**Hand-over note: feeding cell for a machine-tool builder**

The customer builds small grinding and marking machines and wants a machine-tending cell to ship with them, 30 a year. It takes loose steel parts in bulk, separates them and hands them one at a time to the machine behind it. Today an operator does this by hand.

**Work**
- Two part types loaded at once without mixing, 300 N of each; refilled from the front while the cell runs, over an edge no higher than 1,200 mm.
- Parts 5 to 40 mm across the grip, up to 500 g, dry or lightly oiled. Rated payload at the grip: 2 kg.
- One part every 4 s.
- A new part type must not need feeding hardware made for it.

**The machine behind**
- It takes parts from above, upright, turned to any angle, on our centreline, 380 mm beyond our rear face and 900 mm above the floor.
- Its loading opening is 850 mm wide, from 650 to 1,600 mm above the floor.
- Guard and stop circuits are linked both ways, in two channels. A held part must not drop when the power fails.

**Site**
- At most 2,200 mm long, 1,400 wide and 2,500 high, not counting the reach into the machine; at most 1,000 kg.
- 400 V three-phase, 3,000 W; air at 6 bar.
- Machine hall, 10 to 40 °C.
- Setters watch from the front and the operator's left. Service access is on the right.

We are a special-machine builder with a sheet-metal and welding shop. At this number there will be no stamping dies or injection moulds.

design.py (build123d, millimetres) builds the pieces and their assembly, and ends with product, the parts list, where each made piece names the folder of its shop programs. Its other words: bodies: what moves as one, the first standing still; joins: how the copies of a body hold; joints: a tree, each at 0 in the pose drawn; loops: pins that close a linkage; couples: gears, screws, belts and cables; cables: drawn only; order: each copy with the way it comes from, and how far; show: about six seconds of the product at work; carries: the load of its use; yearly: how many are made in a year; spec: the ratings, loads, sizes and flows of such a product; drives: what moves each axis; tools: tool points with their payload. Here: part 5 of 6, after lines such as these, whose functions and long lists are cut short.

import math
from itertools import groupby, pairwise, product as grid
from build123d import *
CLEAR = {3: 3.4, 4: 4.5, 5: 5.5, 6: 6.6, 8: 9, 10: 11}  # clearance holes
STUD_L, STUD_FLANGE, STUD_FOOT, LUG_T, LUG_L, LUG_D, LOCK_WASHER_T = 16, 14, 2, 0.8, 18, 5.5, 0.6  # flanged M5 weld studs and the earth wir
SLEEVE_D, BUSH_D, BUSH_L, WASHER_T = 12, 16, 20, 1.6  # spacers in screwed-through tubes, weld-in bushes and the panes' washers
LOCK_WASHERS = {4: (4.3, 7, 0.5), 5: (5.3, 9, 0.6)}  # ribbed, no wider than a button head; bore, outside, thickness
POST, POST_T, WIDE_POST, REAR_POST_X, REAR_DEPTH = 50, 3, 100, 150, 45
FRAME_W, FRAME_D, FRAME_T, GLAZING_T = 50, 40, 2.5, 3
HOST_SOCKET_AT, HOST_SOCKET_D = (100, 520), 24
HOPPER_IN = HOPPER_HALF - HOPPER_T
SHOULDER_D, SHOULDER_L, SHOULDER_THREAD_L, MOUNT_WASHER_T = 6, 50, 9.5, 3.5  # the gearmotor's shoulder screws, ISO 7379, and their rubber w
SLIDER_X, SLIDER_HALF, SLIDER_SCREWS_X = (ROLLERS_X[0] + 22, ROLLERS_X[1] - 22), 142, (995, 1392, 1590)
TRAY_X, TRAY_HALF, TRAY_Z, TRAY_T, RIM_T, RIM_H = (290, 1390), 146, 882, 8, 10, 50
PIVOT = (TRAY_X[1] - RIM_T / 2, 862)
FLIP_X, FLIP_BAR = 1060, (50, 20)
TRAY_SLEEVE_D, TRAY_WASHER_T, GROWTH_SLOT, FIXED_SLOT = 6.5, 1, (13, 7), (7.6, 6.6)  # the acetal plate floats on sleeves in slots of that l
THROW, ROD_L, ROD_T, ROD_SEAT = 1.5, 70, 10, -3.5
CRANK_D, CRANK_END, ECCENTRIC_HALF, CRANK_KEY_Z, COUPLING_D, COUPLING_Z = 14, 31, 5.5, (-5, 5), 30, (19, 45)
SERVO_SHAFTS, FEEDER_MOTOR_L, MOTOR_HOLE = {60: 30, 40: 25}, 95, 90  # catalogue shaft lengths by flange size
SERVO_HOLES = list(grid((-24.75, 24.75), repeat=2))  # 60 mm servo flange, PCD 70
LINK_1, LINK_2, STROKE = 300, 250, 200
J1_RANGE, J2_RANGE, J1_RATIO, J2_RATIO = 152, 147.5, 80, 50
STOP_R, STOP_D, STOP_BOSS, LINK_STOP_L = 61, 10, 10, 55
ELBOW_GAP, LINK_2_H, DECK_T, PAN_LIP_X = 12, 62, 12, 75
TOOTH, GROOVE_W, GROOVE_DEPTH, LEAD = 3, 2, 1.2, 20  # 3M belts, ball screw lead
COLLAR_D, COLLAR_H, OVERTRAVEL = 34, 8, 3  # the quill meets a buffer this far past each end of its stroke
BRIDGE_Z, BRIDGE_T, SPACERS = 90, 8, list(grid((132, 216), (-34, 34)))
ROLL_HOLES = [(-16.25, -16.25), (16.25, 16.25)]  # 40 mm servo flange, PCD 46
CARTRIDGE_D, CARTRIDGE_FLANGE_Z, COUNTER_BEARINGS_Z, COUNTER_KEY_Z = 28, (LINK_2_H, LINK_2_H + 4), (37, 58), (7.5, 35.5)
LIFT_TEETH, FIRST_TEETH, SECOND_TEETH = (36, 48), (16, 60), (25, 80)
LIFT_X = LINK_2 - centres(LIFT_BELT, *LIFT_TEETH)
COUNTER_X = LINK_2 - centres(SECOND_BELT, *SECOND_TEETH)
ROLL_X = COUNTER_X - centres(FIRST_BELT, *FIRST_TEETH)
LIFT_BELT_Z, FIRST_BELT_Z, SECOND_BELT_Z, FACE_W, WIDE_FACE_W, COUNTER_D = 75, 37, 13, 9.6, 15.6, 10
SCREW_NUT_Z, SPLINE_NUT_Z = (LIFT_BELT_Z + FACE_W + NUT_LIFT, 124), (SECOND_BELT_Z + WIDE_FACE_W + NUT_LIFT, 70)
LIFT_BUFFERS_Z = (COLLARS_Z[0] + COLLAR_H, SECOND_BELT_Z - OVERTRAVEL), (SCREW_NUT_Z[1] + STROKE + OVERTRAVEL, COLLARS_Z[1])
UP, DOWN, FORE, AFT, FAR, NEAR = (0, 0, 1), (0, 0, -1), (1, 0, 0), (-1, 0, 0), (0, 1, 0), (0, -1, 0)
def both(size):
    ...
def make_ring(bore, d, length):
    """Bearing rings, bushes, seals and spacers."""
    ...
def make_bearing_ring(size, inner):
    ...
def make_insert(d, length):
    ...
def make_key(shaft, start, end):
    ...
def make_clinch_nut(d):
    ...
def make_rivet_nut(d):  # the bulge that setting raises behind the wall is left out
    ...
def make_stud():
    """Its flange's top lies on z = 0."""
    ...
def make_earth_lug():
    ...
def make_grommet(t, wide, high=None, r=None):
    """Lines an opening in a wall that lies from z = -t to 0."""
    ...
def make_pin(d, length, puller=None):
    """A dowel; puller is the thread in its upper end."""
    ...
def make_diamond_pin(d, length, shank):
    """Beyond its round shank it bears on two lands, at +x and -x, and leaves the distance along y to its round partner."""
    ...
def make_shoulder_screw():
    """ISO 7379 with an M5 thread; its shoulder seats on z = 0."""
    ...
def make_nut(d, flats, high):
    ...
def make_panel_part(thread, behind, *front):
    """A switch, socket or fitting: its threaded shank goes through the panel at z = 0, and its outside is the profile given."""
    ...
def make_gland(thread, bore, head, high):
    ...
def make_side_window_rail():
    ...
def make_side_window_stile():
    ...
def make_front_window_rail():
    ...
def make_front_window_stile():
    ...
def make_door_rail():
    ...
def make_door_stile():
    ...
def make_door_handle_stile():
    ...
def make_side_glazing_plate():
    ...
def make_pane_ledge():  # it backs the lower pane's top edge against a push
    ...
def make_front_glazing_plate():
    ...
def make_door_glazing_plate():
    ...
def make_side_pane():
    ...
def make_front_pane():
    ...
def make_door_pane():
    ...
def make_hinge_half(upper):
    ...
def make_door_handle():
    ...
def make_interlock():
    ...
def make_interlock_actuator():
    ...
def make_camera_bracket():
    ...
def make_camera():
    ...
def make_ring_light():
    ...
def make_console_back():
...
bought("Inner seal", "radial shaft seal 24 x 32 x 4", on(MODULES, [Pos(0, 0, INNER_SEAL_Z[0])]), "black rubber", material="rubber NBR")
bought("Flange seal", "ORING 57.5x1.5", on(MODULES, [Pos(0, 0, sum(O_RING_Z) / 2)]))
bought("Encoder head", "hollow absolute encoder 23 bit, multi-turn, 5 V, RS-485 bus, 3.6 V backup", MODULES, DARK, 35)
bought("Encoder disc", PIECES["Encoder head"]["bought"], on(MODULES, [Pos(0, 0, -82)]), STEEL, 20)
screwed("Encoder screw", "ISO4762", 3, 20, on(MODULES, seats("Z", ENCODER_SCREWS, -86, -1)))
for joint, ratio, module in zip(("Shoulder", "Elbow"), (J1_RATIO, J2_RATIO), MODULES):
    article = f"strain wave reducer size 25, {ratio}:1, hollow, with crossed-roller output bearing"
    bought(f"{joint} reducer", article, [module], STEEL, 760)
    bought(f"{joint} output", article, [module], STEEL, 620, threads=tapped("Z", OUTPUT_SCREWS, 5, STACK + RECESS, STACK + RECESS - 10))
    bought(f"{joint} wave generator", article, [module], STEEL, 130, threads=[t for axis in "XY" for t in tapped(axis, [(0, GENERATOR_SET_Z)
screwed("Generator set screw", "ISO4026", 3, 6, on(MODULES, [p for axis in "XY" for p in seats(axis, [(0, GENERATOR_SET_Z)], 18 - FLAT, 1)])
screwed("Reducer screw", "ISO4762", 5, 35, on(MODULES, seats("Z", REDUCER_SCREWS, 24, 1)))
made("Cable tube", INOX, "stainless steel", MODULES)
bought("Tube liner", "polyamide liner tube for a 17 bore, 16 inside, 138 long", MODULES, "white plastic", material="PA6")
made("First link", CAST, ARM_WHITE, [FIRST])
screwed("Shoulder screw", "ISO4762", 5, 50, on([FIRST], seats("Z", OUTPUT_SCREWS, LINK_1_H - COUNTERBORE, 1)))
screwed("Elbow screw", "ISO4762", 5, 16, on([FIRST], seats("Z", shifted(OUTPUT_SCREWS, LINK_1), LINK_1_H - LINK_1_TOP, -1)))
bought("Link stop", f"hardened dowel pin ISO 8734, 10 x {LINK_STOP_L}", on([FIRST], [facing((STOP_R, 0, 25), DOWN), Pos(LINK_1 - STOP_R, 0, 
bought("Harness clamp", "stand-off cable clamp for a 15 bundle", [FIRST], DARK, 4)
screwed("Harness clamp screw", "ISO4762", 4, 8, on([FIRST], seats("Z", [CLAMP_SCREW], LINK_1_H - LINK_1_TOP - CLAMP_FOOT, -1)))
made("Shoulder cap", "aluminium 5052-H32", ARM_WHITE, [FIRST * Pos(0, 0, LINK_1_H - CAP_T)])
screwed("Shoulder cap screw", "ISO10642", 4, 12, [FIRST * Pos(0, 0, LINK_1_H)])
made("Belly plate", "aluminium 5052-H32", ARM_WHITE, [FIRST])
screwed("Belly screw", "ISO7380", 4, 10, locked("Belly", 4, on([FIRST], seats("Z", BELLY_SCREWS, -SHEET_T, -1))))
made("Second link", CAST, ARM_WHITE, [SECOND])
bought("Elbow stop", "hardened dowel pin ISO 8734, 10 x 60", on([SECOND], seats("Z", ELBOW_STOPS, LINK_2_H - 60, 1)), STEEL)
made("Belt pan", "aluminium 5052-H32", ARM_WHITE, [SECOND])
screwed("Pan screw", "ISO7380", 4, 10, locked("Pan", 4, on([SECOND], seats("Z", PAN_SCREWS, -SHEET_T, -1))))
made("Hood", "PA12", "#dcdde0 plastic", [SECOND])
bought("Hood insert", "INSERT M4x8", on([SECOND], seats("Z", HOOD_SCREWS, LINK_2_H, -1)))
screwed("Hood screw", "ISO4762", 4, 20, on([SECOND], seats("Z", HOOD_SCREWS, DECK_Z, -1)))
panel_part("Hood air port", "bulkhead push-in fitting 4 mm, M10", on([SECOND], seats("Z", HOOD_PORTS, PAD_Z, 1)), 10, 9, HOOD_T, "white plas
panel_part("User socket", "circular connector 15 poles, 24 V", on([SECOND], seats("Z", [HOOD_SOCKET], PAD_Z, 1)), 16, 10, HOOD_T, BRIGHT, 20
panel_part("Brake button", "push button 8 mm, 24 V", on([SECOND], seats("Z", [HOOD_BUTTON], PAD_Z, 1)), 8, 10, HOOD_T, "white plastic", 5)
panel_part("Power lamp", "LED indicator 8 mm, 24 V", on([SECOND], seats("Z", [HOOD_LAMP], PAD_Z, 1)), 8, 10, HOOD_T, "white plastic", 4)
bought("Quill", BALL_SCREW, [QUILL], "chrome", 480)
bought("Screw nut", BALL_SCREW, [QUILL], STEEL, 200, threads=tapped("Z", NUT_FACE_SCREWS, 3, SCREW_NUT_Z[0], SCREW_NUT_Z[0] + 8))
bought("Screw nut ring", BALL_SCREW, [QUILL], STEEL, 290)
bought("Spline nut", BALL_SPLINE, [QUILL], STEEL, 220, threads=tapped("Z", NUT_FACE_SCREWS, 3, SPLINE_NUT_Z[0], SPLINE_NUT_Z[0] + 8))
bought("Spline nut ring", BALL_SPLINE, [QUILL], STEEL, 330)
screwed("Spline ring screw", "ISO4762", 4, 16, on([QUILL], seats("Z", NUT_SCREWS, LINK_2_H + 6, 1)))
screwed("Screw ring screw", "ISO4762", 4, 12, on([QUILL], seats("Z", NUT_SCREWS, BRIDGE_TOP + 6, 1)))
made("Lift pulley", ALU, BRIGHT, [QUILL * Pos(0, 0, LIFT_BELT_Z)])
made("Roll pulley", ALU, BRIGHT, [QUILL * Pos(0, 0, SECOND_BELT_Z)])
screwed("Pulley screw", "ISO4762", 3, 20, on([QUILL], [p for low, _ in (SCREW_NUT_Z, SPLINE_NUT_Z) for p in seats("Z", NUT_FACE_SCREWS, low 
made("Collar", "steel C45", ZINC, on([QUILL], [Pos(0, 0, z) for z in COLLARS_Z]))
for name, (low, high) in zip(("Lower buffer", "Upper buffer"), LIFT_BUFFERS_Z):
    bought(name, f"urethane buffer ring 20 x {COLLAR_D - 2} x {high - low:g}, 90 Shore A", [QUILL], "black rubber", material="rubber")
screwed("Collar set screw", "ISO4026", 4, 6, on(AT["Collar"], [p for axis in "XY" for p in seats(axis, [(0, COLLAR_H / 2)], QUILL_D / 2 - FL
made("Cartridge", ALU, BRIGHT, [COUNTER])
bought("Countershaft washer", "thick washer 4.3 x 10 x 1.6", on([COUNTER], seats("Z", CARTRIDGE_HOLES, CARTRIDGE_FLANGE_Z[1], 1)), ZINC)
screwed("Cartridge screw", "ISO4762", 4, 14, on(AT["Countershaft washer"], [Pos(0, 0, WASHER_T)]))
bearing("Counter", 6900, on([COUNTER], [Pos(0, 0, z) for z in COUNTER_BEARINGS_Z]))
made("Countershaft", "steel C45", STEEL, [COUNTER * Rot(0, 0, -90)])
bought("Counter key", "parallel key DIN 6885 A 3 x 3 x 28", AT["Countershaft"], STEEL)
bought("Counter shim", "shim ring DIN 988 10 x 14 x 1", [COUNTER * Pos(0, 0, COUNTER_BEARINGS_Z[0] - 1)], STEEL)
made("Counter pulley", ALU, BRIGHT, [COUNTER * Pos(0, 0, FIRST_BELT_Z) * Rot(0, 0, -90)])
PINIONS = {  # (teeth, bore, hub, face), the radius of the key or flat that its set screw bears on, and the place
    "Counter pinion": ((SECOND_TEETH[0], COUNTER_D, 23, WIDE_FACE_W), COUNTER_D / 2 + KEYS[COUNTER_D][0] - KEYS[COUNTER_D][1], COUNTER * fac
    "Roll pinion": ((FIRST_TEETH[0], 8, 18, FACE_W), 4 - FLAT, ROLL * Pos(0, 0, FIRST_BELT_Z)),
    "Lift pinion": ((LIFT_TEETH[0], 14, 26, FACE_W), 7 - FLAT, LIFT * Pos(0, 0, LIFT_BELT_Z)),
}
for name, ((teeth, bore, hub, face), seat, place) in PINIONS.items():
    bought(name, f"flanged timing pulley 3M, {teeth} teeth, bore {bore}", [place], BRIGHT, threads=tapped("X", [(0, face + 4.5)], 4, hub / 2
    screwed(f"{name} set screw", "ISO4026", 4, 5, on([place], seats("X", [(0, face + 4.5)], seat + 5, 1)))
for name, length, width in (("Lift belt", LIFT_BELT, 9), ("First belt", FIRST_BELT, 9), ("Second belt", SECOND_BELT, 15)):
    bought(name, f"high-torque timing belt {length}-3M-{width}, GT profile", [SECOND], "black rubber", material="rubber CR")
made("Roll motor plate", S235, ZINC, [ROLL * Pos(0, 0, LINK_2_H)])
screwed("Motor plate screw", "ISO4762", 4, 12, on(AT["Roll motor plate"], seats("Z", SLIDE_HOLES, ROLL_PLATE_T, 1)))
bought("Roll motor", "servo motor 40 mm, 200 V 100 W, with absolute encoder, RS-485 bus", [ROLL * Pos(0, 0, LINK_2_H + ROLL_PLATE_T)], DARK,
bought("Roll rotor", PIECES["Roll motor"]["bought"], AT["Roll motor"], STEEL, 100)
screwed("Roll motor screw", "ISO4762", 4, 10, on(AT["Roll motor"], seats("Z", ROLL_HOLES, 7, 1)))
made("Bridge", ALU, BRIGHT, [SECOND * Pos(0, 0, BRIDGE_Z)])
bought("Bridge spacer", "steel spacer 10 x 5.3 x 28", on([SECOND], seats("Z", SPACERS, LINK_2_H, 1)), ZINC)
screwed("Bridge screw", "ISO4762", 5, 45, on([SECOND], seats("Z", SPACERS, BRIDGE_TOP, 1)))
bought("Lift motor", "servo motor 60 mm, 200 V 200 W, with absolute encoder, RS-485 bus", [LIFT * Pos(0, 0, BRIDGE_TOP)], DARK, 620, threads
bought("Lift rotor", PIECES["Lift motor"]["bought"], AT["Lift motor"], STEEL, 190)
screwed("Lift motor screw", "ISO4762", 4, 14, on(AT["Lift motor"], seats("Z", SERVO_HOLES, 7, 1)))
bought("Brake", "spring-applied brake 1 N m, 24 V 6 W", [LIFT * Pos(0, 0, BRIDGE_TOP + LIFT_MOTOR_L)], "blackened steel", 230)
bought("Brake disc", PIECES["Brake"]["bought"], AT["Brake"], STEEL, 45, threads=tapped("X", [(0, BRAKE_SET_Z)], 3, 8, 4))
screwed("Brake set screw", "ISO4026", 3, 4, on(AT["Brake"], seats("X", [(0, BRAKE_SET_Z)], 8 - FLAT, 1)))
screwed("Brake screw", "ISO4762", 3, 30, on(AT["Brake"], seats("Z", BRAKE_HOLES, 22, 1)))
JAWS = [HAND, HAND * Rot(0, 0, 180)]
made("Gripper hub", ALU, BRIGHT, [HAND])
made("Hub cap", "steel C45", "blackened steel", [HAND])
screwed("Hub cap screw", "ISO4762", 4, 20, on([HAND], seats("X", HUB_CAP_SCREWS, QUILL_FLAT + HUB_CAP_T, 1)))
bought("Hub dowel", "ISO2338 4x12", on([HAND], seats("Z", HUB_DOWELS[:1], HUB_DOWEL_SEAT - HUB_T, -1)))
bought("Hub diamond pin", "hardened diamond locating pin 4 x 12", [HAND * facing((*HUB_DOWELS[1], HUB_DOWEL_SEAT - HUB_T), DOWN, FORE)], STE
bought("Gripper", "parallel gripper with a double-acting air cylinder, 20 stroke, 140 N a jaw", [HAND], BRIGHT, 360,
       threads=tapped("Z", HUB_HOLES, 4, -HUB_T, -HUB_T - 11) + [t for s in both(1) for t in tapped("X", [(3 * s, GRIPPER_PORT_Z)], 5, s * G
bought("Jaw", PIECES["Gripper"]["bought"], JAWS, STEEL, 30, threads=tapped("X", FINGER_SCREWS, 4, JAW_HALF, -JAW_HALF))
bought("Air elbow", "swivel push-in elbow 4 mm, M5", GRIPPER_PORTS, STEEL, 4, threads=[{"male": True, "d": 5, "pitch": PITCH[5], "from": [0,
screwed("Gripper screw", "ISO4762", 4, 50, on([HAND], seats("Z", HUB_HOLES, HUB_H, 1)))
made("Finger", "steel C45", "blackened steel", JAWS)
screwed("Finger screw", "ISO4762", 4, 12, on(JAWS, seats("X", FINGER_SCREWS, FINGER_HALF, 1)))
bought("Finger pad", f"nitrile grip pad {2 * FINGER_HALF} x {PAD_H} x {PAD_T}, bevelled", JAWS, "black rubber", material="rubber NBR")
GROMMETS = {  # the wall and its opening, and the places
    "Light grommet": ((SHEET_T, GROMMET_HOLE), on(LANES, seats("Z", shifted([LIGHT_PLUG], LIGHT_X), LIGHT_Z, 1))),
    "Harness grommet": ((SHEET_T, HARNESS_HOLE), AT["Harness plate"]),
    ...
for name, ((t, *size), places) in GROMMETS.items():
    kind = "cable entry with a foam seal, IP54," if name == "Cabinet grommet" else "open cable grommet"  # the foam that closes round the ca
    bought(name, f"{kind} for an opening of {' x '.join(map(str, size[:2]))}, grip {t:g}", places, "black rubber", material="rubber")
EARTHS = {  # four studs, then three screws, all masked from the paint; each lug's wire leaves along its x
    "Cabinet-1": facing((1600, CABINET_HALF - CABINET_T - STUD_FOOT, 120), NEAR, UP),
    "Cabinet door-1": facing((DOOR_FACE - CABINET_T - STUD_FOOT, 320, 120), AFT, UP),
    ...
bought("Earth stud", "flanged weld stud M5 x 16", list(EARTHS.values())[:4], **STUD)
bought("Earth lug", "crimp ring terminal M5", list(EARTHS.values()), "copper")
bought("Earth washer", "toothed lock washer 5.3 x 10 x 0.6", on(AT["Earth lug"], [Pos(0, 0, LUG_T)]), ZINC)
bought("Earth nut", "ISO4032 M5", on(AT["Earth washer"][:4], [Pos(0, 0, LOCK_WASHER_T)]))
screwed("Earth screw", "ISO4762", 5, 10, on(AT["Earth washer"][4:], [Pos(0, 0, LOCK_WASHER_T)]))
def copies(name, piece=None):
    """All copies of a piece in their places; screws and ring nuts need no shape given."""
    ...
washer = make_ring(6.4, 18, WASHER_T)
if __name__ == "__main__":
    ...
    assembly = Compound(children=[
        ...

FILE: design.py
        *copies("Side pane", make_side_pane()),  # Side pane
        *copies("Front pane", make_front_pane()),  # Front pane
        *copies("Door pane", make_door_pane()),  # Door pane
        *copies("Roof screw"),  # Roof screw
        *copies("Roof pane screw"),  # Roof pane screw
        *copies("Rear screw"),  # Rear screw
        *copies("Rear pane screw"),  # Rear pane screw
        *copies("Rear panel screw"),  # Rear panel screw
        *copies("Front panel screw"),  # Front panel screw
        *copies("Side wall screw"),  # Side wall screw
        *copies("Lower pane screw"),  # Lower pane screw
        *copies("Side window rail", make_side_window_rail()),  # Side window rail
        *copies("Side window stile", make_side_window_stile()),  # Side window stile
        *copies("Front window rail", make_front_window_rail()),  # Front window rail
        *copies("Front window stile", make_front_window_stile()),  # Front window stile
        *copies("Door rail", make_door_rail()),  # Door rail
        *copies("Door handle stile", make_door_handle_stile()),  # Door handle stile
        *copies("Door stile", make_door_stile()),  # Door stile
        *copies("Side glazing plate", make_side_glazing_plate()),  # Side glazing plate
        *copies("Pane ledge", make_pane_ledge()),  # Pane ledge
        *copies("Front glazing plate", make_front_glazing_plate()),  # Front glazing plate
        *copies("Door glazing plate", make_door_glazing_plate()),  # Door glazing plate
        *copies("Side pane screw"),  # Side pane screw
        *copies("Side window screw"),  # Side window screw
        *copies("Window end screw"),  # Window end screw
        *copies("Front pane screw"),  # Front pane screw
        *copies("Window sleeve", make_ring(CLEAR[6], SLEEVE_D, FRAME_D - FRAME_T)),  # Window sleeve
        *copies("Front window screw"),  # Front window screw
        *copies("Door pane screw"),  # Door pane screw
        *copies("Roof pane washer", washer),  # Roof pane washer
        *copies("Rear pane washer", washer),  # Rear pane washer
        *copies("Lower pane washer", washer),  # Lower pane washer
        *copies("Side pane washer", washer),  # Side pane washer
        *copies("Side window washer", washer),  # Side window washer
        *copies("Front pane washer", washer),  # Front pane washer
        *copies("Door pane washer", washer),  # Door pane washer
        *copies("Hinge pin", make_hinge_half(False)),  # Hinge pin
        *copies("Hinge socket", make_hinge_half(True)),  # Hinge socket
        *copies("Door handle", make_door_handle()),  # Door handle
        *copies("Handle screw"),  # Handle screw
        *copies("Interlock", make_interlock()),  # Interlock
        *copies("Interlock screw"),  # Interlock screw
        *copies("Interlock actuator", make_interlock_actuator()),  # Interlock actuator
        *copies("Actuator stud", make_stud()),  # Actuator stud
        *copies("Actuator nut", make_nut(5, 8, 4.7)),  # Actuator nut
        *copies("Camera bracket", make_camera_bracket()),  # Camera bracket
        *copies("Camera", make_camera()),  # Camera
        *copies("Ring light", make_ring_light()),  # Ring light
        *copies("Camera screw"),  # Camera screw
        *copies("Camera bracket screw"),  # Camera bracket screw
        *copies("Host socket", make_panel_part(HOST_SOCKET_D, 12, (32, 0), (32, 6), (26, 8), (26, 20), (0, 20))),  # Host socket
        *copies("Host socket nut"),  # Host socket nut
        *copies("M5 rivet nut", make_rivet_nut(5)),  # M5 rivet nut
        *copies("M6 rivet nut", make_rivet_nut(6)),  # M6 rivet nut
        *copies("Console back", make_console_back()),  # Console back
        *copies("Console shell", make_console_shell()),  # Console shell
        *copies("Console sleeve", make_ring(CLEAR[6], SLEEVE_D, POST - POST_T)),  # Console sleeve
        *copies("Console screw"),  # Console screw
        *copies("Panel plate", make_panel_plate()),  # Panel plate
        *copies("Panel screw"),  # Panel screw
        *copies("Touch panel", make_touch_panel()),  # Touch panel
        *copies("Screen screw"),  # Screen screw
        *copies("Button", make_panel_part(22, 50, (30, 0), (28, 3), (21, 3), (21, 2), (0, 2))),  # Button
        *copies("Button nut"),  # Button nut
        *copies("Stop button", make_stop_collar()),  # Stop button
        *copies("Stop button nut"),  # Stop button nut
        *copies("Stop knob", make_stop_knob()),  # Stop knob
        *copies("Near shelf arm", make_near_shelf_arm()),  # Near shelf arm
        *copies("Far shelf arm", make_far_shelf_arm()),  # Far shelf arm
        *copies("Shelf tray", make_shelf_tray()),  # Shelf tray
        *copies("Shelf handle", make_shelf_handle()),  # Shelf handle
        *copies("Shelf arm screw"),  # Shelf arm screw
        *copies("Shelf screw"),  # Shelf screw
        *copies("Shelf handle lock washer", make_ring(*LOCK_WASHERS[5])),  # Shelf handle lock washer
        *copies("Shelf handle screw"),  # Shelf handle screw
        *copies("Panel clinch nut", make_clinch_nut(4)),  # Panel clinch nut
        *copies("Console clinch nut", make_clinch_nut(5)),  # Console clinch nut
        *copies("Shelf clinch nut", make_clinch_nut(5)),  # Shelf clinch nut
        *copies("Cabinet", make_cabinet()),  # Cabinet
        *copies("Cabinet door", make_cabinet_door()),  # Cabinet door
        *copies("Cabinet frame", make_cabinet_frame()),  # Cabinet frame
        *copies("Door lug", make_door_lug()),  # Door lug
        *copies("Door gasket", make_door_gasket()),  # Door gasket
        *copies("Mounting plate", make_mounting_plate()),  # Mounting plate
        *copies("Plate spacer", make_ring(6.6, 16, 8)),  # Plate spacer
        *copies("Cabinet screw"),  # Cabinet screw
        *copies("Device rail", make_device_rail()),  # Device rail
        *copies("Rail clinch nut", make_clinch_nut(5)),  # Rail clinch nut
        *copies("Rail lock washer", make_ring(*LOCK_WASHERS[5])),  # Rail lock washer
        *copies("Rail screw"),  # Rail screw
        *copies("Breaker", make_device(*DEVICES["Breaker"][3])),  # Breaker
        *copies("Contactor", make_device(*DEVICES["Contactor"][3])),  # Contactor
        *copies("Terminal strip", make_device(*DEVICES["Terminal strip"][3])),  # Terminal strip
        *copies("Control supply", make_device(*DEVICES["Control supply"][3])),  # Control supply
        *copies("Drive supply", make_device(*DEVICES["Drive supply"][3])),  # Drive supply
        *copies("Feeder drive", make_device(*DEVICES["Feeder drive"][3])),  # Feeder drive
        *copies("PLC", make_device(*DEVICES["PLC"][3])),  # PLC
        *copies("Safety relay", make_device(*DEVICES["Safety relay"][3])),  # Safety relay
        *copies("Link relay", make_device(*DEVICES["Link relay"][3])),  # Link relay
        *copies("Fuse block", make_device(*DEVICES["Fuse block"][3])),  # Fuse block
        *copies("Belt drive", make_device(*DEVICES["Belt drive"][3])),  # Belt drive
        *copies("Main switch", make_main_switch()),  # Main switch
        *copies("Main switch block", make_switch_block()),  # Main switch block
        *copies("Main switch nut"),  # Main switch nut
        *copies("Inlet gland", make_gland(25, 14.2, 33, 28)),  # Inlet gland
        *copies("Inlet gland nut"),  # Inlet gland nut
        *copies("Lock", make_lock_body()),  # Lock
        *copies("Lock nut"),  # Lock nut
        *copies("Lock insert", make_lock_insert()),  # Lock insert
        *copies("Lock cam", make_lock_cam()),  # Lock cam
        *copies("Cam screw"),  # Cam screw
        *copies("Bed plate", make_bed_plate()),  # Bed plate
        *copies("Table top", make_table_top()),  # Table top
        *copies("Column", make_column()),  # Column
        *copies("Table wall", make_table_wall()),  # Table wall
        *copies("Short bulkhead", make_short_bulkhead()),  # Short bulkhead
        *copies("Bulkhead", make_bulkhead()),  # Bulkhead
        *copies("Gusset", make_gusset()),  # Gusset
        *copies("Arm plate", make_arm_plate()),  # Arm plate
        *copies("Bed bush", make_ring(10, BUSH_D, BUSH_L)),  # Bed bush
        *copies("Bed screw"),  # Bed screw
        *copies("Controller", make_controller()),  # Controller
        *copies("Controller screw"),  # Controller screw
        *copies("Controller cover", make_controller_cover()),  # Controller cover
        *copies("Controller cover lock washer", make_ring(*LOCK_WASHERS[5])),  # Controller cover lock washer
        *copies("Controller cover screw"),  # Controller cover screw
        *copies("Air set", make_air_set()),  # Air set
        *copies("Air set clinch nut", make_clinch_nut(5)),  # Air set clinch nut
        *copies("Air set screw"),  # Air set screw
        *copies("Near hopper side", make_near_hopper_side()),  # Near hopper side
        *copies("Far hopper side", make_far_hopper_side()),  # Far hopper side
        *copies("Hopper end", make_hopper_end()),  # Hopper end
        *copies("Hopper apron", make_hopper_apron()),  # Hopper apron
        *copies("Hopper floor", make_hopper_floor()),  # Hopper floor
        *copies("Near skirt", make_near_skirt()),  # Near skirt
        *copies("Far skirt", make_far_skirt()),  # Far skirt
        *copies("Slider bed", make_slider_bed()),  # Slider bed
        *copies("Hopper cover", make_hopper_cover()),  # Hopper cover
        *copies("Drive roller", make_drive_roller()),  # Drive roller
        *copies("Idler roller", make_idler_roller()),  # Idler roller
        *copies("Roller block", make_roller_block()),  # Roller block
        *copies("Idler block", make_idler_block()),  # Idler block
        *copies("Roller inner ring", make_bearing_ring(6001, True)),  # Roller inner ring
        *copies("Roller outer ring", make_bearing_ring(6001, False)),  # Roller outer ring
        *copies("Jack lug", make_jack_lug()),  # Jack lug
        *copies("Jack screw"),  # Jack screw
        *copies("Hopper belt", make_hopper_belt()),  # Hopper belt
        *copies("Gearmotor", make_gearmotor()),  # Gearmotor
        *copies("Gearmotor hub", make_gearmotor_hub()),  # Gearmotor hub
        *copies("Hub pin", make_pin(4, 24)),  # Hub pin
        *copies("Gearmotor screw", make_shoulder_screw()),  # Gearmotor screw
        *copies("Gearmotor washer", make_ring(SHOULDER_D, 12, MOUNT_WASHER_T)),  # Gearmotor washer
        *copies("Upright", make_upright()),  # Upright
        *copies("Skirt clinch nut", make_clinch_nut(5)),  # Skirt clinch nut
        *copies("Slider boss", make_ring(5, SLEEVE_D, HOPPER_IN - SLIDER_HALF)),  # Slider boss
        *copies("Cover clinch nut", make_clinch_nut(5)),  # Cover clinch nut
        *copies("Skirt lock washer", make_ring(*LOCK_WASHERS[5])),  # Skirt lock washer
        *copies("Skirt screw"),  # Skirt screw
        *copies("Block lock washer", make_ring(*LOCK_WASHERS[5])),  # Block lock washer
        *copies("Block screw"),  # Block screw
        *copies("Drive block screw"),  # Drive block screw
        *copies("Upright screw"),  # Upright screw
        *copies("Upright foot screw"),  # Upright foot screw
        *copies("Flap", make_flap()),  # Flap
        *copies("Flap strip", make_flap_strip()),  # Flap strip
        *copies("Flap screw"),  # Flap screw
        *copies("Cheek", make_cheek()),  # Cheek
        *copies("Far cheek", make_far_cheek()),  # Far cheek
        *copies("Tie", make_tie()),  # Tie
        *copies("Tie screw"),  # Tie screw
        *copies("Guide stand", make_guide_stand()),  # Guide stand
        *copies("Stand screw"),  # Stand screw
        *copies("Guide shaft", make_guide_shaft()),  # Guide shaft
        *copies("Shaft screw"),  # Shaft screw
        *copies("Guide bushing", make_bushing_unit()),  # Guide bushing
        *copies("Bushing screw"),  # Bushing screw
        *copies("Crank bracket", make_crank_bracket()),  # Crank bracket
        *copies("Bracket screw"),  # Bracket screw
        *copies("Feeder motor", make_servo(60, FEEDER_MOTOR_L, 50, SERVO_HOLES, 5.5, 14)),  # Feeder motor
        *copies("Feeder rotor", make_servo_rotor(60, FEEDER_MOTOR_L, 14)),  # Feeder rotor
        *copies("Feeder motor screw"),  # Feeder motor screw
        *copies("Eccentric", make_eccentric()),  # Eccentric
        *copies("Crankshaft", make_crankshaft()),  # Crankshaft
        *copies("Crank key", make_key(CRANK_D, *CRANK_KEY_Z)),  # Crank key
        *copies("Crank spacer", make_ring(14.1, 17, 1.5)),  # Crank spacer
        *copies("Outer main inner ring", make_bearing_ring(6001, True)),  # Outer main inner ring
        *copies("Outer main outer ring", make_bearing_ring(6001, False)),  # Outer main outer ring
        *copies("Inner main inner ring", make_bearing_ring(6002, True)),  # Inner main inner ring
        *copies("Inner main outer ring", make_bearing_ring(6002, False)),  # Inner main outer ring
        *copies("Coupling", make_coupling()),  # Coupling
        *copies("Crank inner ring", make_bearing_ring(6805, True)),  # Crank inner ring
        *copies("Crank outer ring", make_bearing_ring(6805, False)),  # Crank outer ring
        *copies("Rod", make_rod()),  # Rod
        *copies("Rod bush", make_ring(8.03, 10, 10)),  # Rod bush
        *copies("Fork", make_fork()),  # Fork
        *copies("Shift fork screw"),  # Shift fork screw
        *copies("Flip fork screw"),  # Flip fork screw
        *copies("Wrist pin", make_pin(8, 26)),  # Wrist pin
        *copies("Tray plate", make_tray_plate()),  # Tray plate
        *copies("Tray window", make_tray_window()),  # Tray window
        *copies("Window insert", make_insert(3, 4)),  # Window insert
        *copies("Tray window screw"),  # Tray window screw
        *copies("Long rim", make_long_rim()),  # Long rim
        *copies("Short rim", make_short_rim()),  # Short rim
        *copies("Tray sleeve", make_ring(5.3, TRAY_SLEEVE_D, TRAY_T)),  # Tray sleeve
        *copies("Tray washer", make_ring(5.3, 10, TRAY_WASHER_T)),  # Tray washer
        *copies("Tray screw"),  # Tray screw
        *copies("Pivot bar", make_pivot_bar()),  # Pivot bar
        *copies("Pivot bar screw"),  # Pivot bar screw
        *copies("Flip bar", make_flip_bar()),  # Flip bar
        *copies("Flip bar screw"),  # Flip bar screw
        *copies("Pivot bush", make_ring(8.03, 10, 10)),  # Pivot bush
        *copies("Pivot pin", make_pin(8, 30, puller=5)),  # Pivot pin
        *copies("Light tray", make_light_tray()),  # Light tray
        *copies("Light tray clinch nut", make_clinch_nut(5)),  # Light tray clinch nut
        *copies("Light tray screw"),  # Light tray screw
        *copies("Backlight board", make_backlight_board()),  # Backlight board
        *copies("Backlight standoff", make_ring(3, 4.2, 10)),  # Backlight standoff
        *copies("Backlight screw"),  # Backlight screw
        *copies("Arm base", make_arm_base()),  # Arm base
        *copies("Arm screw"),  # Arm screw
        *copies("Arm dowel", make_pin(8, 24)),  # Arm dowel
        *copies("Base stop", make_pin(STOP_D, 45)),  # Base stop
        *copies("Stop buffer", make_stop_buffer()),  # Stop buffer
        *copies("Connector plate", make_connector_plate()),  # Connector plate
        *copies("Connector plate lock washer", make_ring(*LOCK_WASHERS[4])),  # Connector plate lock washer
        *copies("Connector plate screw"),  # Connector plate screw
        *copies("Power socket", make_panel_part(24, 12, (34, 0), (34, 22), (28, 24), (28, 48), (18, 56), (0, 56))),  # Power socket
        *copies("Power socket nut"),  # Power socket nut
        *copies("Signal socket", make_panel_part(16, 12, (23, 0), (23, 16), (19, 18), (19, 38), (12, 44), (0, 44))),  # Signal socket
        *copies("Signal socket nut"),  # Signal socket nut
        *copies("Base air port", make_gland(12, 4.2, 16, 16)),  # Base air port
        *copies("Base air port nut"),  # Base air port nut
        *copies("Arm board", make_arm_board()),  # Arm board
        *copies("Board standoff", make_ring(3, 4.2, 10)),  # Board standoff
        *copies("Board screw"),  # Board screw
        *copies("Motor housing", make_motor_housing()),  # Motor housing
        *copies("Motor cap", make_motor_cap()),  # Motor cap
        *copies("Cap screw"),  # Cap screw
        *copies("Harness plate", make_harness_plate()),  # Harness plate
        *copies("Harness spacer", make_ring(3.2, 6, 26)),  # Harness spacer
        *copies("Long cap screw"),  # Long cap screw
        *copies("Preload washer", make_ring(32, 36.5, 0.6)),  # Preload washer
        *copies("Rotor shaft", make_rotor_shaft()),  # Rotor shaft
        *copies("Stator", make_ring(43, 70, 40)),  # Stator
        *copies("Rotor", make_ring(28, 42, 32)),  # Rotor
        *copies("Rotor front inner ring", make_bearing_ring(6805, True)),  # Rotor front inner ring
        *copies("Rotor front outer ring", make_bearing_ring(6805, False)),  # Rotor front outer ring
        *copies("Rotor rear inner ring", make_bearing_ring(6805, True)),  # Rotor rear inner ring
        *copies("Rotor rear outer ring", make_bearing_ring(6805, False)),  # Rotor rear outer ring
        *copies("Shaft seal", make_ring(25, 32, 4)),  # Shaft seal
        *copies("Inner seal", make_ring(24, 32, 4)),  # Inner seal
        *copies("Flange seal", make_o_ring()),  # Flange seal
        *copies("Encoder head", make_encoder_head()),  # Encoder head
        *copies("Encoder disc", make_ring(24, 34, 7)),  # Encoder disc
        *copies("Encoder screw"),  # Encoder screw
        *copies("Shoulder reducer", make_reducer_housing()),  # Shoulder reducer
        *copies("Shoulder output", make_reducer_output()),  # Shoulder output
        *copies("Shoulder wave generator", make_wave_generator()),  # Shoulder wave generator
        *copies("Elbow reducer", make_reducer_housing()),  # Elbow reducer
        *copies("Elbow output", make_reducer_output()),  # Elbow output
        *copies("Elbow wave generator", make_wave_generator()),  # Elbow wave generator
        *copies("Generator set screw"),  # Generator set screw
        *copies("Reducer screw"),  # Reducer screw
        *copies("Cable tube", make_cable_tube()),  # Cable tube
        *copies("Tube liner", make_tube_liner()),  # Tube liner
        *copies("First link", make_first_link()),  # First link
        *copies("Shoulder screw"),  # Shoulder screw
        *copies("Elbow screw"),  # Elbow screw
        *copies("Link stop", make_pin(STOP_D, LINK_STOP_L)),  # Link stop
        *copies("Harness clamp", make_harness_clamp()),  # Harness clamp
        *copies("Harness clamp screw"),  # Harness clamp screw
        *copies("Shoulder cap", make_shoulder_cap()),  # Shoulder cap
        *copies("Shoulder cap screw"),  # Shoulder cap screw
        *copies("Belly plate", make_belly_plate()),  # Belly plate
        *copies("Belly lock washer", make_ring(*LOCK_WASHERS[4])),  # Belly lock washer
        *copies("Belly screw"),  # Belly screw
        *copies("Second link", make_second_link()),  # Second link
        *copies("Elbow stop", make_pin(STOP_D, 60)),  # Elbow stop
        *copies("Belt pan", make_belt_pan()),  # Belt pan
        *copies("Pan lock washer", make_ring(*LOCK_WASHERS[4])),  # Pan lock washer
        *copies("Pan screw"),  # Pan screw
        *copies("Hood", make_hood()),  # Hood
        *copies("Hood insert", make_insert(4, 8)),  # Hood insert
        *copies("Hood screw"),  # Hood screw
        *copies("Hood air port", make_gland(10, 4.2, 14, 20)),  # Hood air port
        *copies("Hood air port nut"),  # Hood air port nut
        *copies("User socket", make_panel_part(16, 10, (22, 0), (22, 5), (17, 6), (17, 18), (0, 18))),  # User socket
        *copies("User socket nut"),  # User socket nut
        *copies("Brake button", make_panel_part(8, 10, (12, 0), (12, 4), (6, 4), (6, 9), (0, 9))),  # Brake button
        *copies("Brake button nut"),  # Brake button nut
        *copies("Power lamp", make_panel_part(8, 10, (13, 0), (13, 4), (11, 4), (9, 17, 3), (0, 17))),  # Power lamp
        *copies("Power lamp nut"),  # Power lamp nut
        *copies("Quill", make_quill()),  # Quill
        *copies("Screw nut", make_quill_nut(*SCREW_NUT_Z)),  # Screw nut
        *copies("Screw nut ring", make_nut_ring(BRIDGE_Z + 1, BRIDGE_TOP, 118)),  # Screw nut ring
        *copies("Spline nut", make_quill_nut(*SPLINE_NUT_Z)),  # Spline nut
        *copies("Spline nut ring", make_nut_ring(36, LINK_2_H, 69)),  # Spline nut ring
        *copies("Spline ring screw"),  # Spline ring screw
        *copies("Screw ring screw"),  # Screw ring screw
        *copies("Lift pulley", make_lift_pulley()),  # Lift pulley
        *copies("Roll pulley", make_roll_pulley()),  # Roll pulley
        *copies("Pulley screw"),  # Pulley screw
        *copies("Collar", make_collar()),  # Collar
        *copies("Lower buffer", make_lift_buffer(LIFT_BUFFERS_Z[0])),  # Lower buffer
        *copies("Upper buffer", make_lift_buffer(LIFT_BUFFERS_Z[1])),  # Upper buffer
        *copies("Collar set screw"),  # Collar set screw
        *copies("Cartridge", make_cartridge()),  # Cartridge

        *copies("Countershaft washer", make_ring(4.3, 10, WASHER_T)),  # Countershaft washer
        *copies("Cartridge screw"),  # Cartridge screw
        *copies("Counter inner ring", make_bearing_ring(6900, True)),  # Counter inner ring
        *copies("Counter outer ring", make_bearing_ring(6900, False)),  # Counter outer ring
        *copies("Countershaft", make_countershaft()),  # Countershaft
        *copies("Counter key", make_key(COUNTER_D, *COUNTER_KEY_Z)),  # Counter key
        *copies("Counter shim", make_ring(10.1, 14, 1)),  # Counter shim
        *copies("Counter pulley", make_counter_pulley()),  # Counter pulley
        *copies("Counter pinion", make_pinion(*PINIONS["Counter pinion"][0])),  # Counter pinion
        *copies("Counter pinion set screw"),  # Counter pinion set screw
        *copies("Roll pinion", make_pinion(*PINIONS["Roll pinion"][0])),  # Roll pinion
        *copies("Roll pinion set screw"),  # Roll pinion set screw
        *copies("Lift pinion", make_pinion(*PINIONS["Lift pinion"][0])),  # Lift pinion
        *copies("Lift pinion set screw"),  # Lift pinion set screw
        *copies("Lift belt", make_timing_belt((LIFT_X, LINK_2), LIFT_TEETH, LIFT_BELT_Z)),  # Lift belt
        *copies("First belt", make_timing_belt((ROLL_X, COUNTER_X), FIRST_TEETH, FIRST_BELT_Z)),  # First belt
        *copies("Second belt", make_timing_belt((COUNTER_X, LINK_2), SECOND_TEETH, SECOND_BELT_Z, WIDE_FACE_W)),  # Second belt
        *copies("Roll motor plate", make_roll_motor_plate()),  # Roll motor plate
        *copies("Motor plate screw"),  # Motor plate screw
        *copies("Roll motor", make_servo(40, 85, 30, ROLL_HOLES, 4.5, 8)),  # Roll motor
        *copies("Roll rotor", make_servo_rotor(40, 85, 8)),  # Roll rotor
        *copies("Roll motor screw"),  # Roll motor screw
        *copies("Bridge", make_bridge()),  # Bridge
        *copies("Bridge spacer", make_ring(5.3, 10, BRIDGE_Z - LINK_2_H)),  # Bridge spacer
        *copies("Bridge screw"),  # Bridge screw
        *copies("Lift motor", make_lift_motor()),  # Lift motor
        *copies("Lift rotor", make_lift_rotor()),  # Lift rotor
        *copies("Lift motor screw"),  # Lift motor screw
        *copies("Brake", make_brake()),  # Brake
        *copies("Brake disc", make_brake_disc()),  # Brake disc
        *copies("Brake set screw"),  # Brake set screw
        *copies("Brake screw"),  # Brake screw
        *copies("Gripper hub", make_gripper_hub()),  # Gripper hub
        *copies("Hub cap", make_hub_cap()),  # Hub cap
        *copies("Hub cap screw"),  # Hub cap screw
        *copies("Hub dowel", make_pin(4, 12)),  # Hub dowel
        *copies("Hub diamond pin", make_diamond_pin(4, 12, HUB_DOWEL_SEAT)),  # Hub diamond pin
        *copies("Gripper", make_gripper_body()),  # Gripper
        *copies("Jaw", make_jaw()),  # Jaw
        *copies("Air elbow", make_air_elbow()),  # Air elbow
        *copies("Gripper screw"),  # Gripper screw
        *copies("Finger", make_finger()),  # Finger
        *copies("Finger screw"),  # Finger screw
        *copies("Finger pad", make_finger_pad()),  # Finger pad
        *copies("Light grommet", make_grommet(*GROMMETS["Light grommet"][0])),  # Light grommet
        *copies("Harness grommet", make_grommet(*GROMMETS["Harness grommet"][0])),  # Harness grommet
        *copies("Table grommet", make_grommet(*GROMMETS["Table grommet"][0])),  # Table grommet
        *copies("Bulkhead grommet", make_grommet(*GROMMETS["Bulkhead grommet"][0])),  # Bulkhead grommet
        *copies("Air grommet", make_grommet(*GROMMETS["Air grommet"][0])),  # Air grommet
        *copies("Feeder grommet", make_grommet(*GROMMETS["Feeder grommet"][0])),  # Feeder grommet
        *copies("Wall grommet", make_grommet(*GROMMETS["Wall grommet"][0])),  # Wall grommet
        *copies("Console grommet", make_grommet(*GROMMETS["Console grommet"][0])),  # Console grommet
        *copies("Cabinet grommet", make_grommet(*GROMMETS["Cabinet grommet"][0])),  # Cabinet grommet
        *copies("Earth stud", make_stud()),  # Earth stud
        *copies("Earth lug", make_earth_lug()),  # Earth lug
        *copies("Earth washer", make_ring(5.3, 10, LOCK_WASHER_T)),  # Earth washer
        *copies("Earth nut", make_nut(5, 8, 4.7)),  # Earth nut
        *copies("Earth screw"),  # Earth screw
    ])


def each(*names, part=0, of=1):
    """The copies of these pieces; with of, only those of one lane, crank or module."""
    return [f"{name}-{k + 1}" for name in names for k in range(part * len(AT[name]) // of, (part + 1) * len(AT[name]) // of)]


def place_of(copy):
    name, _, number = copy.rpartition("-")
    return AT[name][int(number) - 1]


def way_of(place, way=UP):
    return [round(v, 4) for v in (place * Pos(way)).position - place.position]


def spot_of(place, spot=(0, 0, 0)):
    return [round(v, 3) for v in (place * Pos(spot)).position]


def put(way, travel, *names):
    return [{"put": list(names), "from": list(way), "travel": travel}]


def in_turn(way, travel, *names):
    return [step for name in names for step in put(way, travel, name)]


def fit(names, travel=None, way=UP):
    """Each copy comes in along its own axis; a screw travels its length."""
    steps = {}
    for copy in names:
        name = copy.rpartition("-")[0]
        steps.setdefault((name, *way_of(place_of(copy), way)), []).append(copy)
    return [step for (name, *along), batch in steps.items() for step in put(along, travel or SCREWS[name][2] + 1, *batch)]


def ringed(names, travel):
    """Panel parts from the front, then their ring nuts from behind."""
    return fit(names, travel) + fit([copy.replace("-", " nut-") for copy in names], travel, DOWN)


def nuts_in(*hosts):
    """The rivet nuts of these copies."""
    return [f"M{d} rivet nut-{k + 1}" for d, nuts in RIVET_NUTS.items() for k, (host, _) in enumerate(nuts) if host in hosts]


def earth(host):
    """The copies of an earth point, in the order of their fitting."""
    n = list(EARTHS).index(host) + 1
    return [f"Earth stud-{n}", f"Earth lug-{n}", f"Earth washer-{n}", f"Earth nut-{n}"] if n <= 4 else [f"Earth lug-{n}", f"Earth washer-{n}", f"Earth screw-{n - 4}"]


def group(name, first, *steps):
    return [{"group": name, "steps": [{"put": first if isinstance(first, list) else [first]}, *(step for batch in steps for step in batch)]}]


def joined(how, firsts, seconds):
    """Each of the first with each of the second."""
    return [[a, b, how] for a in firsts for b in seconds]


def paired(how, first, second):
    """Copy for copy, or several copies of the first to each of the second."""
    return [[a, each(second)[k * len(AT[second]) // len(AT[first])], how] for k, a in enumerate(each(first))]


def hinge(name, parent, place, span=None, moves=None, **more):
    return {"name": name, "type": "hinge", "on": parent, "moves": moves or name, "at": spot_of(place), "axis": way_of(place), **({"range": list(span)} if span else {}), **more}


def slide(name, parent, place, way, span, moves=None):
    return {"name": name, "type": "slide", "on": parent, "moves": moves or name, "at": spot_of(place), "axis": way_of(place, way), "range": list(span)}


def drive(joint, fixed, moving, rated, peak, speed, **more):
    return {"joint": joint, "by": [fixed, moving], "rated": rated, "peak": peak, "speed": speed, **more}


# ---------------------------------------------------------------- what moves, and what drives it
SIDES = ("near", "far")
bodies = {
    "frame": ["Sill-1"],
    "service door": [*each("Door rail", "Door stile", "Door handle stile", "Door glazing plate", "Door pane", "Door pane washer", "Door pane screw", "Door handle", "Handle screw"),
                     *each("Interlock actuator", "Actuator stud", "Actuator nut"), *each("Hinge socket", of=2), *nuts_in("Door glazing plate-1", "Door handle stile-1")],
    "cabinet door": [*each("Cabinet door", "Door lug", "Door gasket", "Lock", "Lock nut"), "Cabinet frame-2", *each("Hinge socket", part=1, of=2), *earth("Cabinet door-1")],
    "lock": each("Lock insert", "Lock cam", "Cam screw"),
    "first link": [*each("First link", "Shoulder output", "Elbow output", "Cable tube", "Shoulder screw", "Elbow screw", "Link stop", "Shoulder cap", "Shoulder cap screw",
                         "Harness clamp", "Harness clamp screw", "Belly plate", "Belly lock washer", "Belly screw", "Inner seal", "Tube liner"), *earth("First link-1")],
    "second link": [
        *each("Motor housing", "Motor cap", "Cap screw", "Stator", "Rotor front outer ring", "Rotor rear outer ring", "Shaft seal", "Flange seal", "Encoder head", "Encoder screw", "Reducer screw", part=1, of=2),
        *each("Preload washer", "Harness plate", "Harness spacer", "Harness grommet", "Long cap screw", "Stop buffer", part=1, of=2), *earth("Second link-1"),
        *each("Second link", "Elbow reducer", "Elbow stop", "Belt pan", "Pan lock washer", "Pan screw", "Hood", "Hood insert", "Hood screw", "Screw nut ring", "Spline nut ring", "Spline ring screw", "Screw ring screw",
              "Cartridge", "Countershaft washer", "Cartridge screw", "Counter outer ring", "Lift belt", "First belt", "Second belt", "Roll motor plate", "Motor plate screw", "Roll motor", "Roll motor screw",
              "Bridge", "Bridge spacer", "Bridge screw", "Lift motor", "Lift motor screw", "Brake", "Brake screw"),
        *each(*(part + nut for part in ("Hood air port", "User socket", "Brake button", "Power lamp") for nut in ("", " nut")))],
    "screw nut": [*each("Screw nut", "Lift pulley"), *each("Pulley screw", of=2)],
    "spline nut": [*each("Spline nut", "Roll pulley"), *each("Pulley screw", part=1, of=2)],
    "lift rotor": each("Lift rotor", "Lift pinion", "Lift pinion set screw", "Brake disc", "Brake set screw"),
    "countershaft": each("Countershaft", "Counter inner ring", "Counter key", "Counter shim", "Counter pulley", "Counter pinion", "Counter pinion set screw"),
    "roll rotor": each("Roll rotor", "Roll pinion", "Roll pinion set screw"),
    "quill": each("Quill", "Collar", "Collar set screw", "Lower buffer", "Upper buffer", "Gripper hub", "Hub cap", "Hub cap screw", "Hub dowel", "Hub diamond pin", "Gripper", "Air elbow", "Gripper screw"),
}
joints = [
    hinge("shoulder", "frame", FIRST, both(J1_RANGE), "first link", after={"elbow": 120}),  # the arm folds to pass between the rear posts
    hinge("elbow", "first link", SECOND, both(J2_RANGE), "second link"),
    hinge("roll", "second link", QUILL, both(360), "spline nut"),
    slide("lift", "spline nut", QUILL, UP, (-STROKE - OVERTRAVEL, OVERTRAVEL), "quill"),  # from buffer to buffer; the controller keeps to the stroke
    hinge("shoulder rotor", "frame", MODULES[0]),
    hinge("elbow rotor", "second link", SECOND),
    hinge("screw nut", "second link", QUILL),
    hinge("lift rotor", "second link", LIFT),
    hinge("countershaft", "second link", COUNTER),
    hinge("roll rotor", "second link", ROLL),
    hinge("service door", "frame", DOOR_HINGES[0], (0, 128), lifts_off=True),  # the interlock's magnet holds it shut, and its latch does without power
    hinge("cabinet door", "frame", CABINET_HINGES[0], (0, 212), lifts_off=True),  # it lifts off only when it is open
    hinge("lock", "cabinet door", LOCK[0], (0, 90), holds_by=["Lock-1", "Lock insert-1"]),
]
couples = [
    {"follows": "shoulder rotor", "drive": "shoulder", "ratio": -J1_RATIO, "between": ["Shoulder wave generator-1", "Shoulder output-1"], "unit": True},
    {"follows": "elbow rotor", "drive": "elbow", "ratio": J2_RATIO, "between": ["Elbow wave generator-1", "Elbow output-1"], "unit": True},
    {"follows": "screw nut", "drive": "lift", "ratio": -360 / LEAD, "between": ["Screw nut-1", "Quill-1"], "unit": True},  # it also turns with the roll, to keep the height
    {"follows": "lift rotor", "drive": "screw nut", "between": ["Lift pinion-1", "Lift pulley-1"], "belt": "Lift belt-1"},
    {"follows": "countershaft", "drive": "roll", "between": ["Counter pinion-1", "Roll pulley-1"], "belt": "Second belt-1"},
    {"follows": "roll rotor", "drive": "countershaft", "between": ["Roll pinion-1", "Counter pulley-1"], "belt": "First belt-1"},
]
drives = [
    drive("shoulder", "Stator-1", "Rotor-1", 63, 137, 420),  # 1.27 N m through 80:1, held to the reducer's torque and its 5600 rpm
    drive("elbow", "Stator-2", "Rotor-2", 39, 80, 670),
    drive("lift", "Lift motor-1", "Lift rotor-1", 200, 600, 1100, brake=True) | {"with": "roll"},  # 0.64 N m through 36:48 and a lead of 20
    drive("roll", "Roll motor-1", "Roll rotor-1", 3.5, 10, 2000),  # 0.32 N m through 12:1
]
loops = []
for k, (side, joint) in enumerate(zip(SIDES, ("Shoulder", "Elbow"))):
    half = dict(part=k, of=2)
    bodies[f"{joint.lower()} rotor"] = [*each("Rotor shaft", "Rotor", "Rotor front inner ring", "Rotor rear inner ring", "Encoder disc", "Generator set screw", **half), f"{joint} wave generator-1"]
    bodies[f"{side} jaw"] = each("Jaw", "Finger", "Finger screw", "Finger pad", **half)
    joints.append(slide(f"{side} jaw", "quill", JAWS[k], FAR, (-GRIP_TRAVEL, 0)))
    drives.append(drive(f"{side} jaw", "Gripper-1", f"Jaw-{k + 1}", 140, 140, 100))
    bodies[f"{side} belt"] = [*each("Drive roller", "Gearmotor hub", "Hub pin", **half), *each("Roller inner ring", part=2 * k, of=4)]
    bodies[f"{side} idler"] = [*each("Idler roller", **half), *each("Roller inner ring", part=2 * k + 1, of=4)]
    joints += [hinge(f"{side} belt", "frame", AT["Drive roller"][k]), hinge(f"{side} idler", "frame", AT["Idler roller"][k])]
    couples.append({"follows": f"{side} idler", "drive": f"{side} belt", "between": each("Idler roller", "Drive roller", **half), "belt": f"Hopper belt-{k + 1}"})
    drives.append(drive(f"{side} belt", *each("Gearmotor", "Gearmotor hub", **half), 4, 8, 258))
    shift, flip = dict(part=2 * k, of=4), dict(part=2 * k + 1, of=4)
    bodies[f"{side} carriage"] = [
        *each("Cheek", "Far cheek", "Tie", "Tie screw", "Guide bushing", "Bushing screw", "Pivot bush", "Light tray", "Light tray clinch nut", "Light grommet", "Light tray screw",
              "Backlight board", "Backlight standoff", "Backlight screw", "Shift fork screw", **half),
        *each("Fork", "Wrist pin", **shift), *each("Crank bracket", "Bracket screw", "Outer main outer ring", "Inner main outer ring", "Feeder motor", "Feeder motor screw", **flip)]
    bodies[f"{side} tray"] = [
        *each("Tray plate", "Long rim", "Short rim", "Tray sleeve", "Tray washer", "Tray screw", "Pivot bar", "Pivot bar screw", "Pivot pin", "Flip bar", "Flip bar screw", "Flip fork screw", **half),
        *each("Tray window", "Window insert", "Tray window screw", **half), *each("Fork", "Wrist pin", **flip)]
    joints += [slide(f"{side} carriage", "frame", GUIDES[4 * k + 1], FORE, (-2 * THROW, 0)),
               hinge(f"{side} tray", f"{side} carriage", LANES[k] * facing(point("Y", PIVOT, 0), FAR), (0, math.degrees(2 * THROW / (PIVOT[0] - FLIP_X))))]
    for motion, share, parent, shaken in (("shift", shift, "frame", f"{side} carriage"), ("flip", flip, f"{side} carriage", f"{side} tray")):
        crank, n = f"{side} {motion}", share["part"]
        bodies[crank] = each("Feeder rotor", "Coupling", "Crankshaft", "Crank key", "Crank spacer", "Eccentric", "Crank inner ring", "Outer main inner ring", "Inner main inner ring", **share)
        bodies[f"{crank} rod"] = each("Rod", "Crank outer ring", "Rod bush", **share)
        joints += [hinge(crank, parent, CRANKS[n]), hinge(f"{crank} rod", crank, ECCENTRICS[n])]
        loops.append({"between": [f"{crank} rod", shaken], "at": spot_of(ECCENTRICS[n], (ROD_L, 0, 0)), "axis": way_of(CRANKS[n])})
        drives.append(drive(crank, *each("Feeder motor", "Feeder rotor", **share), 1.27, 3.8, 5400))

# ---------------------------------------------------------------- joins: MAG on steel, TIG on stainless and aluminium; retaining compound under the motors' stators, magnets and encoder discs and on the cable tubes' seats
# Cut edges are deburred, and the screws of the arm and the feeders take medium thread locker, which a key undoes; no join says so
POSTS = [("Near rear post-1", "Near front post-1"), ("Far rear post-1", "Far front post-1", "Door post-1")]
BLOCK_COPIES = [copy for k in (0, 1) for copy in each("Roller block", "Idler block", part=k, of=2)]
joins = [
    *joined("weld", each("Rear beam", "Floor beam", "Front beam"), [*each("Sill"), "Floor pan-1"]),
    *paired("weld", "Foot plate", "Sill"), *paired("weld", "Bed bush", "Floor beam"),
    *joined("weld", ["Foot plate-1", "Foot plate-4"], ["Rear beam-1"]), *joined("weld", ["Foot plate-2", "Foot plate-3"], ["Front beam-1"]),
    *(join for k in (1, 2) for join in joined("weld", POSTS[k - 1], [f"Sill-{k}", f"Roof side rail-{k}"])),
    *joined("weld", each("Roof front rail", "Roof rear rail", "Lamp carrier"), each("Roof side rail")),
    *joined("weld", ["Front rail-1"], ["Near front post-1", "Far front post-1", "Mullion-1"]), ["Mullion-1", "Roof front rail-1", "weld"],
    *joined("weld", ["Lintel-1"], ["Near rear post-1", "Far rear post-1"]), ["Cabinet rail-1", "Front panel-1", "weld"],
    *joined("weld", each("Side window rail"), each("Side window stile", "Side glazing plate")),
    *joined("weld", each("Front window rail"), each("Front window stile", "Front glazing plate")),
    *joined("weld", each("Door rail"), each("Door stile", "Door handle stile", "Door glazing plate")),
    *joined("weld", each("Hinge pin", of=2), ["Far rear post-1"]), *joined("weld", each("Hinge socket", of=2), ["Door stile-1"]),
    *joined("weld", each("Hinge pin", part=1, of=2), ["Cabinet-1"]), *joined("weld", each("Hinge socket", part=1, of=2), ["Cabinet door-1"]),
    ["Console shell-1", "Console back-1", "weld"], ["Pane ledge-1", "Side glazing plate-1", "weld"], *joined("weld", ["Roof beam-1"], each("Lamp carrier")),
    *joined("weld", ["Camera beam-1"], ["Roof side rail-2", "Roof beam-1"]),
    ["Cabinet frame-1", "Cabinet-1", "weld"], *joined("weld", ["Cabinet frame-2", *each("Door lug")], ["Cabinet door-1"]), ["Door gasket-1", "Cabinet frame-2", "glue"],
    *paired("weld", "Actuator stud", "Door glazing plate"), *([stud, host, "weld"] for stud, host in zip(each("Earth stud"), EARTHS)),
    *([f"M{d} rivet nut-{k + 1}", host, "crimp"] for d, nuts in RIVET_NUTS.items() for k, (host, _) in enumerate(nuts)),  # rivet nuts are upset from the front
    *paired("press", "Rail clinch nut", "Mounting plate"), *paired("press", "Air set clinch nut", "Side wall"),
    *(join for name, (_, row, *_) in DEVICES.items() for join in joined("snap", each(name), [f"Device rail-{row + 1}"])),
    *joined("weld", each("Table wall"), ["Bed plate-1", "Table top-1"]), *joined("weld", ["Column-1"], ["Bed plate-1", "Table top-1", "Arm plate-1"]),
    *joined("weld", each("Short bulkhead", "Bulkhead"), each("Table wall", "Table top")), *paired("weld", "Bulkhead", "Bed plate"),
    *paired("weld", "Gusset", "Table wall"), *paired("weld", "Gusset", "Table top"),
    *paired("weld", "Near hopper side", "Hopper end"), *paired("weld", "Far hopper side", "Hopper end"), *paired("weld", "Hopper apron", "Hopper end"),
    *paired("weld", "Hopper floor", "Near hopper side"), *paired("weld", "Hopper floor", "Far hopper side"),
    *joined("press", each("Panel clinch nut", "Console clinch nut"), ["Console shell-1"]), *paired("press", "Shelf clinch nut", "Shelf tray"), *paired("press", "Light tray clinch nut", "Light tray"),
    *paired("weld", "Slider boss", "Slider bed"), *paired("press", "Cover clinch nut", "Hopper cover"),
    *(join for k in (0, 1) for n, skirt in enumerate(("Near skirt", "Far skirt")) for join in joined("press", each("Skirt clinch nut", part=2 * k + n, of=4), [f"{skirt}-{k + 1}"])),
    *([outer, block, "press"] for outer, block in zip(each("Roller outer ring"), BLOCK_COPIES)), *paired("press", "Hub pin", "Drive roller"), *paired("press", "Hub pin", "Gearmotor hub"),
    *(join for k in (0, 1) for n, roller in enumerate(("Drive roller", "Idler roller")) for join in joined("press", each("Roller inner ring", part=2 * k + n, of=4), [f"{roller}-{k + 1}"])),
    *(join for k in (0, 1) for join in joined("weld", each("Long rim", part=k, of=2), each("Short rim", part=k, of=2))),
    *paired("press", "Crank inner ring", "Eccentric"), *paired("press", "Crank outer ring", "Rod"), *paired("press", "Rod bush", "Rod"), *paired("press", "Wrist pin", "Fork"),
    *(join for main in ("Outer main", "Inner main") for join in paired("press", f"{main} outer ring", "Crank bracket") + paired("press", f"{main} inner ring", "Crankshaft")),
    *paired("press", "Eccentric", "Crankshaft"), *paired("clamp", "Coupling", "Crankshaft"), *paired("clamp", "Coupling", "Feeder rotor"), *paired("press", "Window insert", "Tray plate"),
    *([bush, cheek, "press"] for k in (0, 1) for bush, cheek in zip(each("Pivot bush", part=k, of=2), each("Cheek", "Far cheek", part=k, of=2))),
    *paired("press", "Pivot pin", "Pivot bar"), *paired("press", "Backlight standoff", "Light tray"),
    *paired("press", "Arm dowel", "Arm plate"), *paired("press", "Base stop", "Arm base"), *paired("press", "Link stop", "First link"), *paired("press", "Elbow stop", "Second link"),
    *paired("press", "Board standoff", "Connector plate"), *paired("press", "Hood insert", "Hood"),  # the knurled inserts are melted in
    *paired("glue", "Stator", "Motor housing"), *paired("glue", "Rotor", "Rotor shaft"), *paired("press", "Shaft seal", "Motor housing"),
    *paired("press", "Rotor front inner ring", "Rotor shaft"), *paired("press", "Rotor rear inner ring", "Rotor shaft"), *paired("glue", "Encoder disc", "Rotor shaft"),
    *paired("press", "Rotor rear outer ring", "Motor cap"),
    *(join for k, joint in enumerate(("Shoulder", "Elbow")) for join in joined("press", each("Cable tube", "Inner seal", part=k, of=2), [f"{joint} output-1"])),
    *paired("glue", "Tube liner", "Cable tube"), *joined("press", each("Base stop"), ["Stop buffer-1"]), *joined("press", each("Elbow stop"), ["Stop buffer-2"]),
    *joined("press", each("Lower buffer", "Upper buffer"), ["Quill-1"]), *joined("press", each("Hub dowel", "Hub diamond pin"), ["Gripper hub-1"]), *paired("glue", "Finger pad", "Finger"),
    *paired("press", "Counter outer ring", "Cartridge"), *paired("press", "Counter inner ring", "Countershaft"), *paired("press", "Counter pulley", "Countershaft"),
]


# ---------------------------------------------------------------- order of assembly
def rings(name, **share):
    return each(f"{name} inner ring", f"{name} outer ring", **share)


def module_steps(k, joint):
    one = lambda *names: each(*names, part=k, of=2)
    out, back = way_of(MODULES[k]), way_of(MODULES[k], DOWN)
    return [
        *group(f"{joint} shaft", one("Rotor shaft"), put(back, 75, *one("Rotor")), put(out, 40, *rings("Rotor front", part=k, of=2))),
        *group(f"{joint} cap", one("Motor cap"), put(out, 10, *rings("Rotor rear", part=k, of=2))),
        *group(f"{joint} reducer", [f"{joint} reducer-1", f"{joint} output-1"], put(back, 28, *one("Inner seal")), in_turn(out, 140, *one("Cable tube", "Tube liner"))),
        *group(f"{joint} drive", one("Motor housing"), put(back, 75, *one("Preload washer")), put(back, 60, *one("Stator")), put(back, 105, f"@{joint} shaft"), put(back, 25, f"@{joint} cap"), fit(one("Cap screw")),
               put(back, 15, *one("Encoder head", "Encoder disc")), fit(one("Encoder screw")), in_turn(out, 30, *one("Shaft seal", "Flange seal"), f"{joint} wave generator-1"),
               fit(one("Generator set screw")), put(out, 140, f"@{joint} reducer"),
               put(back, 20, *one("Harness spacer")), put(back, 5, *one("Harness plate")), put(back, 6, *one("Harness grommet")), fit(one("Long cap screw")))]


def crank_steps(n):
    one = lambda *names: each(*names, part=n, of=4)
    motor, front = way_of(CRANKS[n]), way_of(CRANKS[n], DOWN)
    return [
        *group(f"rod {n}", one("Rod"), put(motor, 10, *rings("Crank", part=n, of=4)), in_turn(motor, 12, *one("Rod bush", "Eccentric"))),
        *group(f"crankshaft {n}", one("Crankshaft"), put(front, 35, *rings("Inner main", part=n, of=4)), fit(one("Crank key"), 6, FORE)),
        *group(f"crank {n}", one("Crank bracket"), put(way_of(CRANKS[n], FORE), 60, f"@rod {n}"), put(motor, 80, f"@crankshaft {n}"), put(front, 15, *one("Crank spacer")),
               put(front, 15, *rings("Outer main", part=n, of=4)), put(motor, 45, *one("Coupling")))]


def motor_steps(n):
    one = lambda *names: each(*names, part=n, of=4)
    return [*put(way_of(CRANKS[n]), 120, *one("Feeder motor", "Feeder rotor")), *fit(one("Feeder motor screw"))]
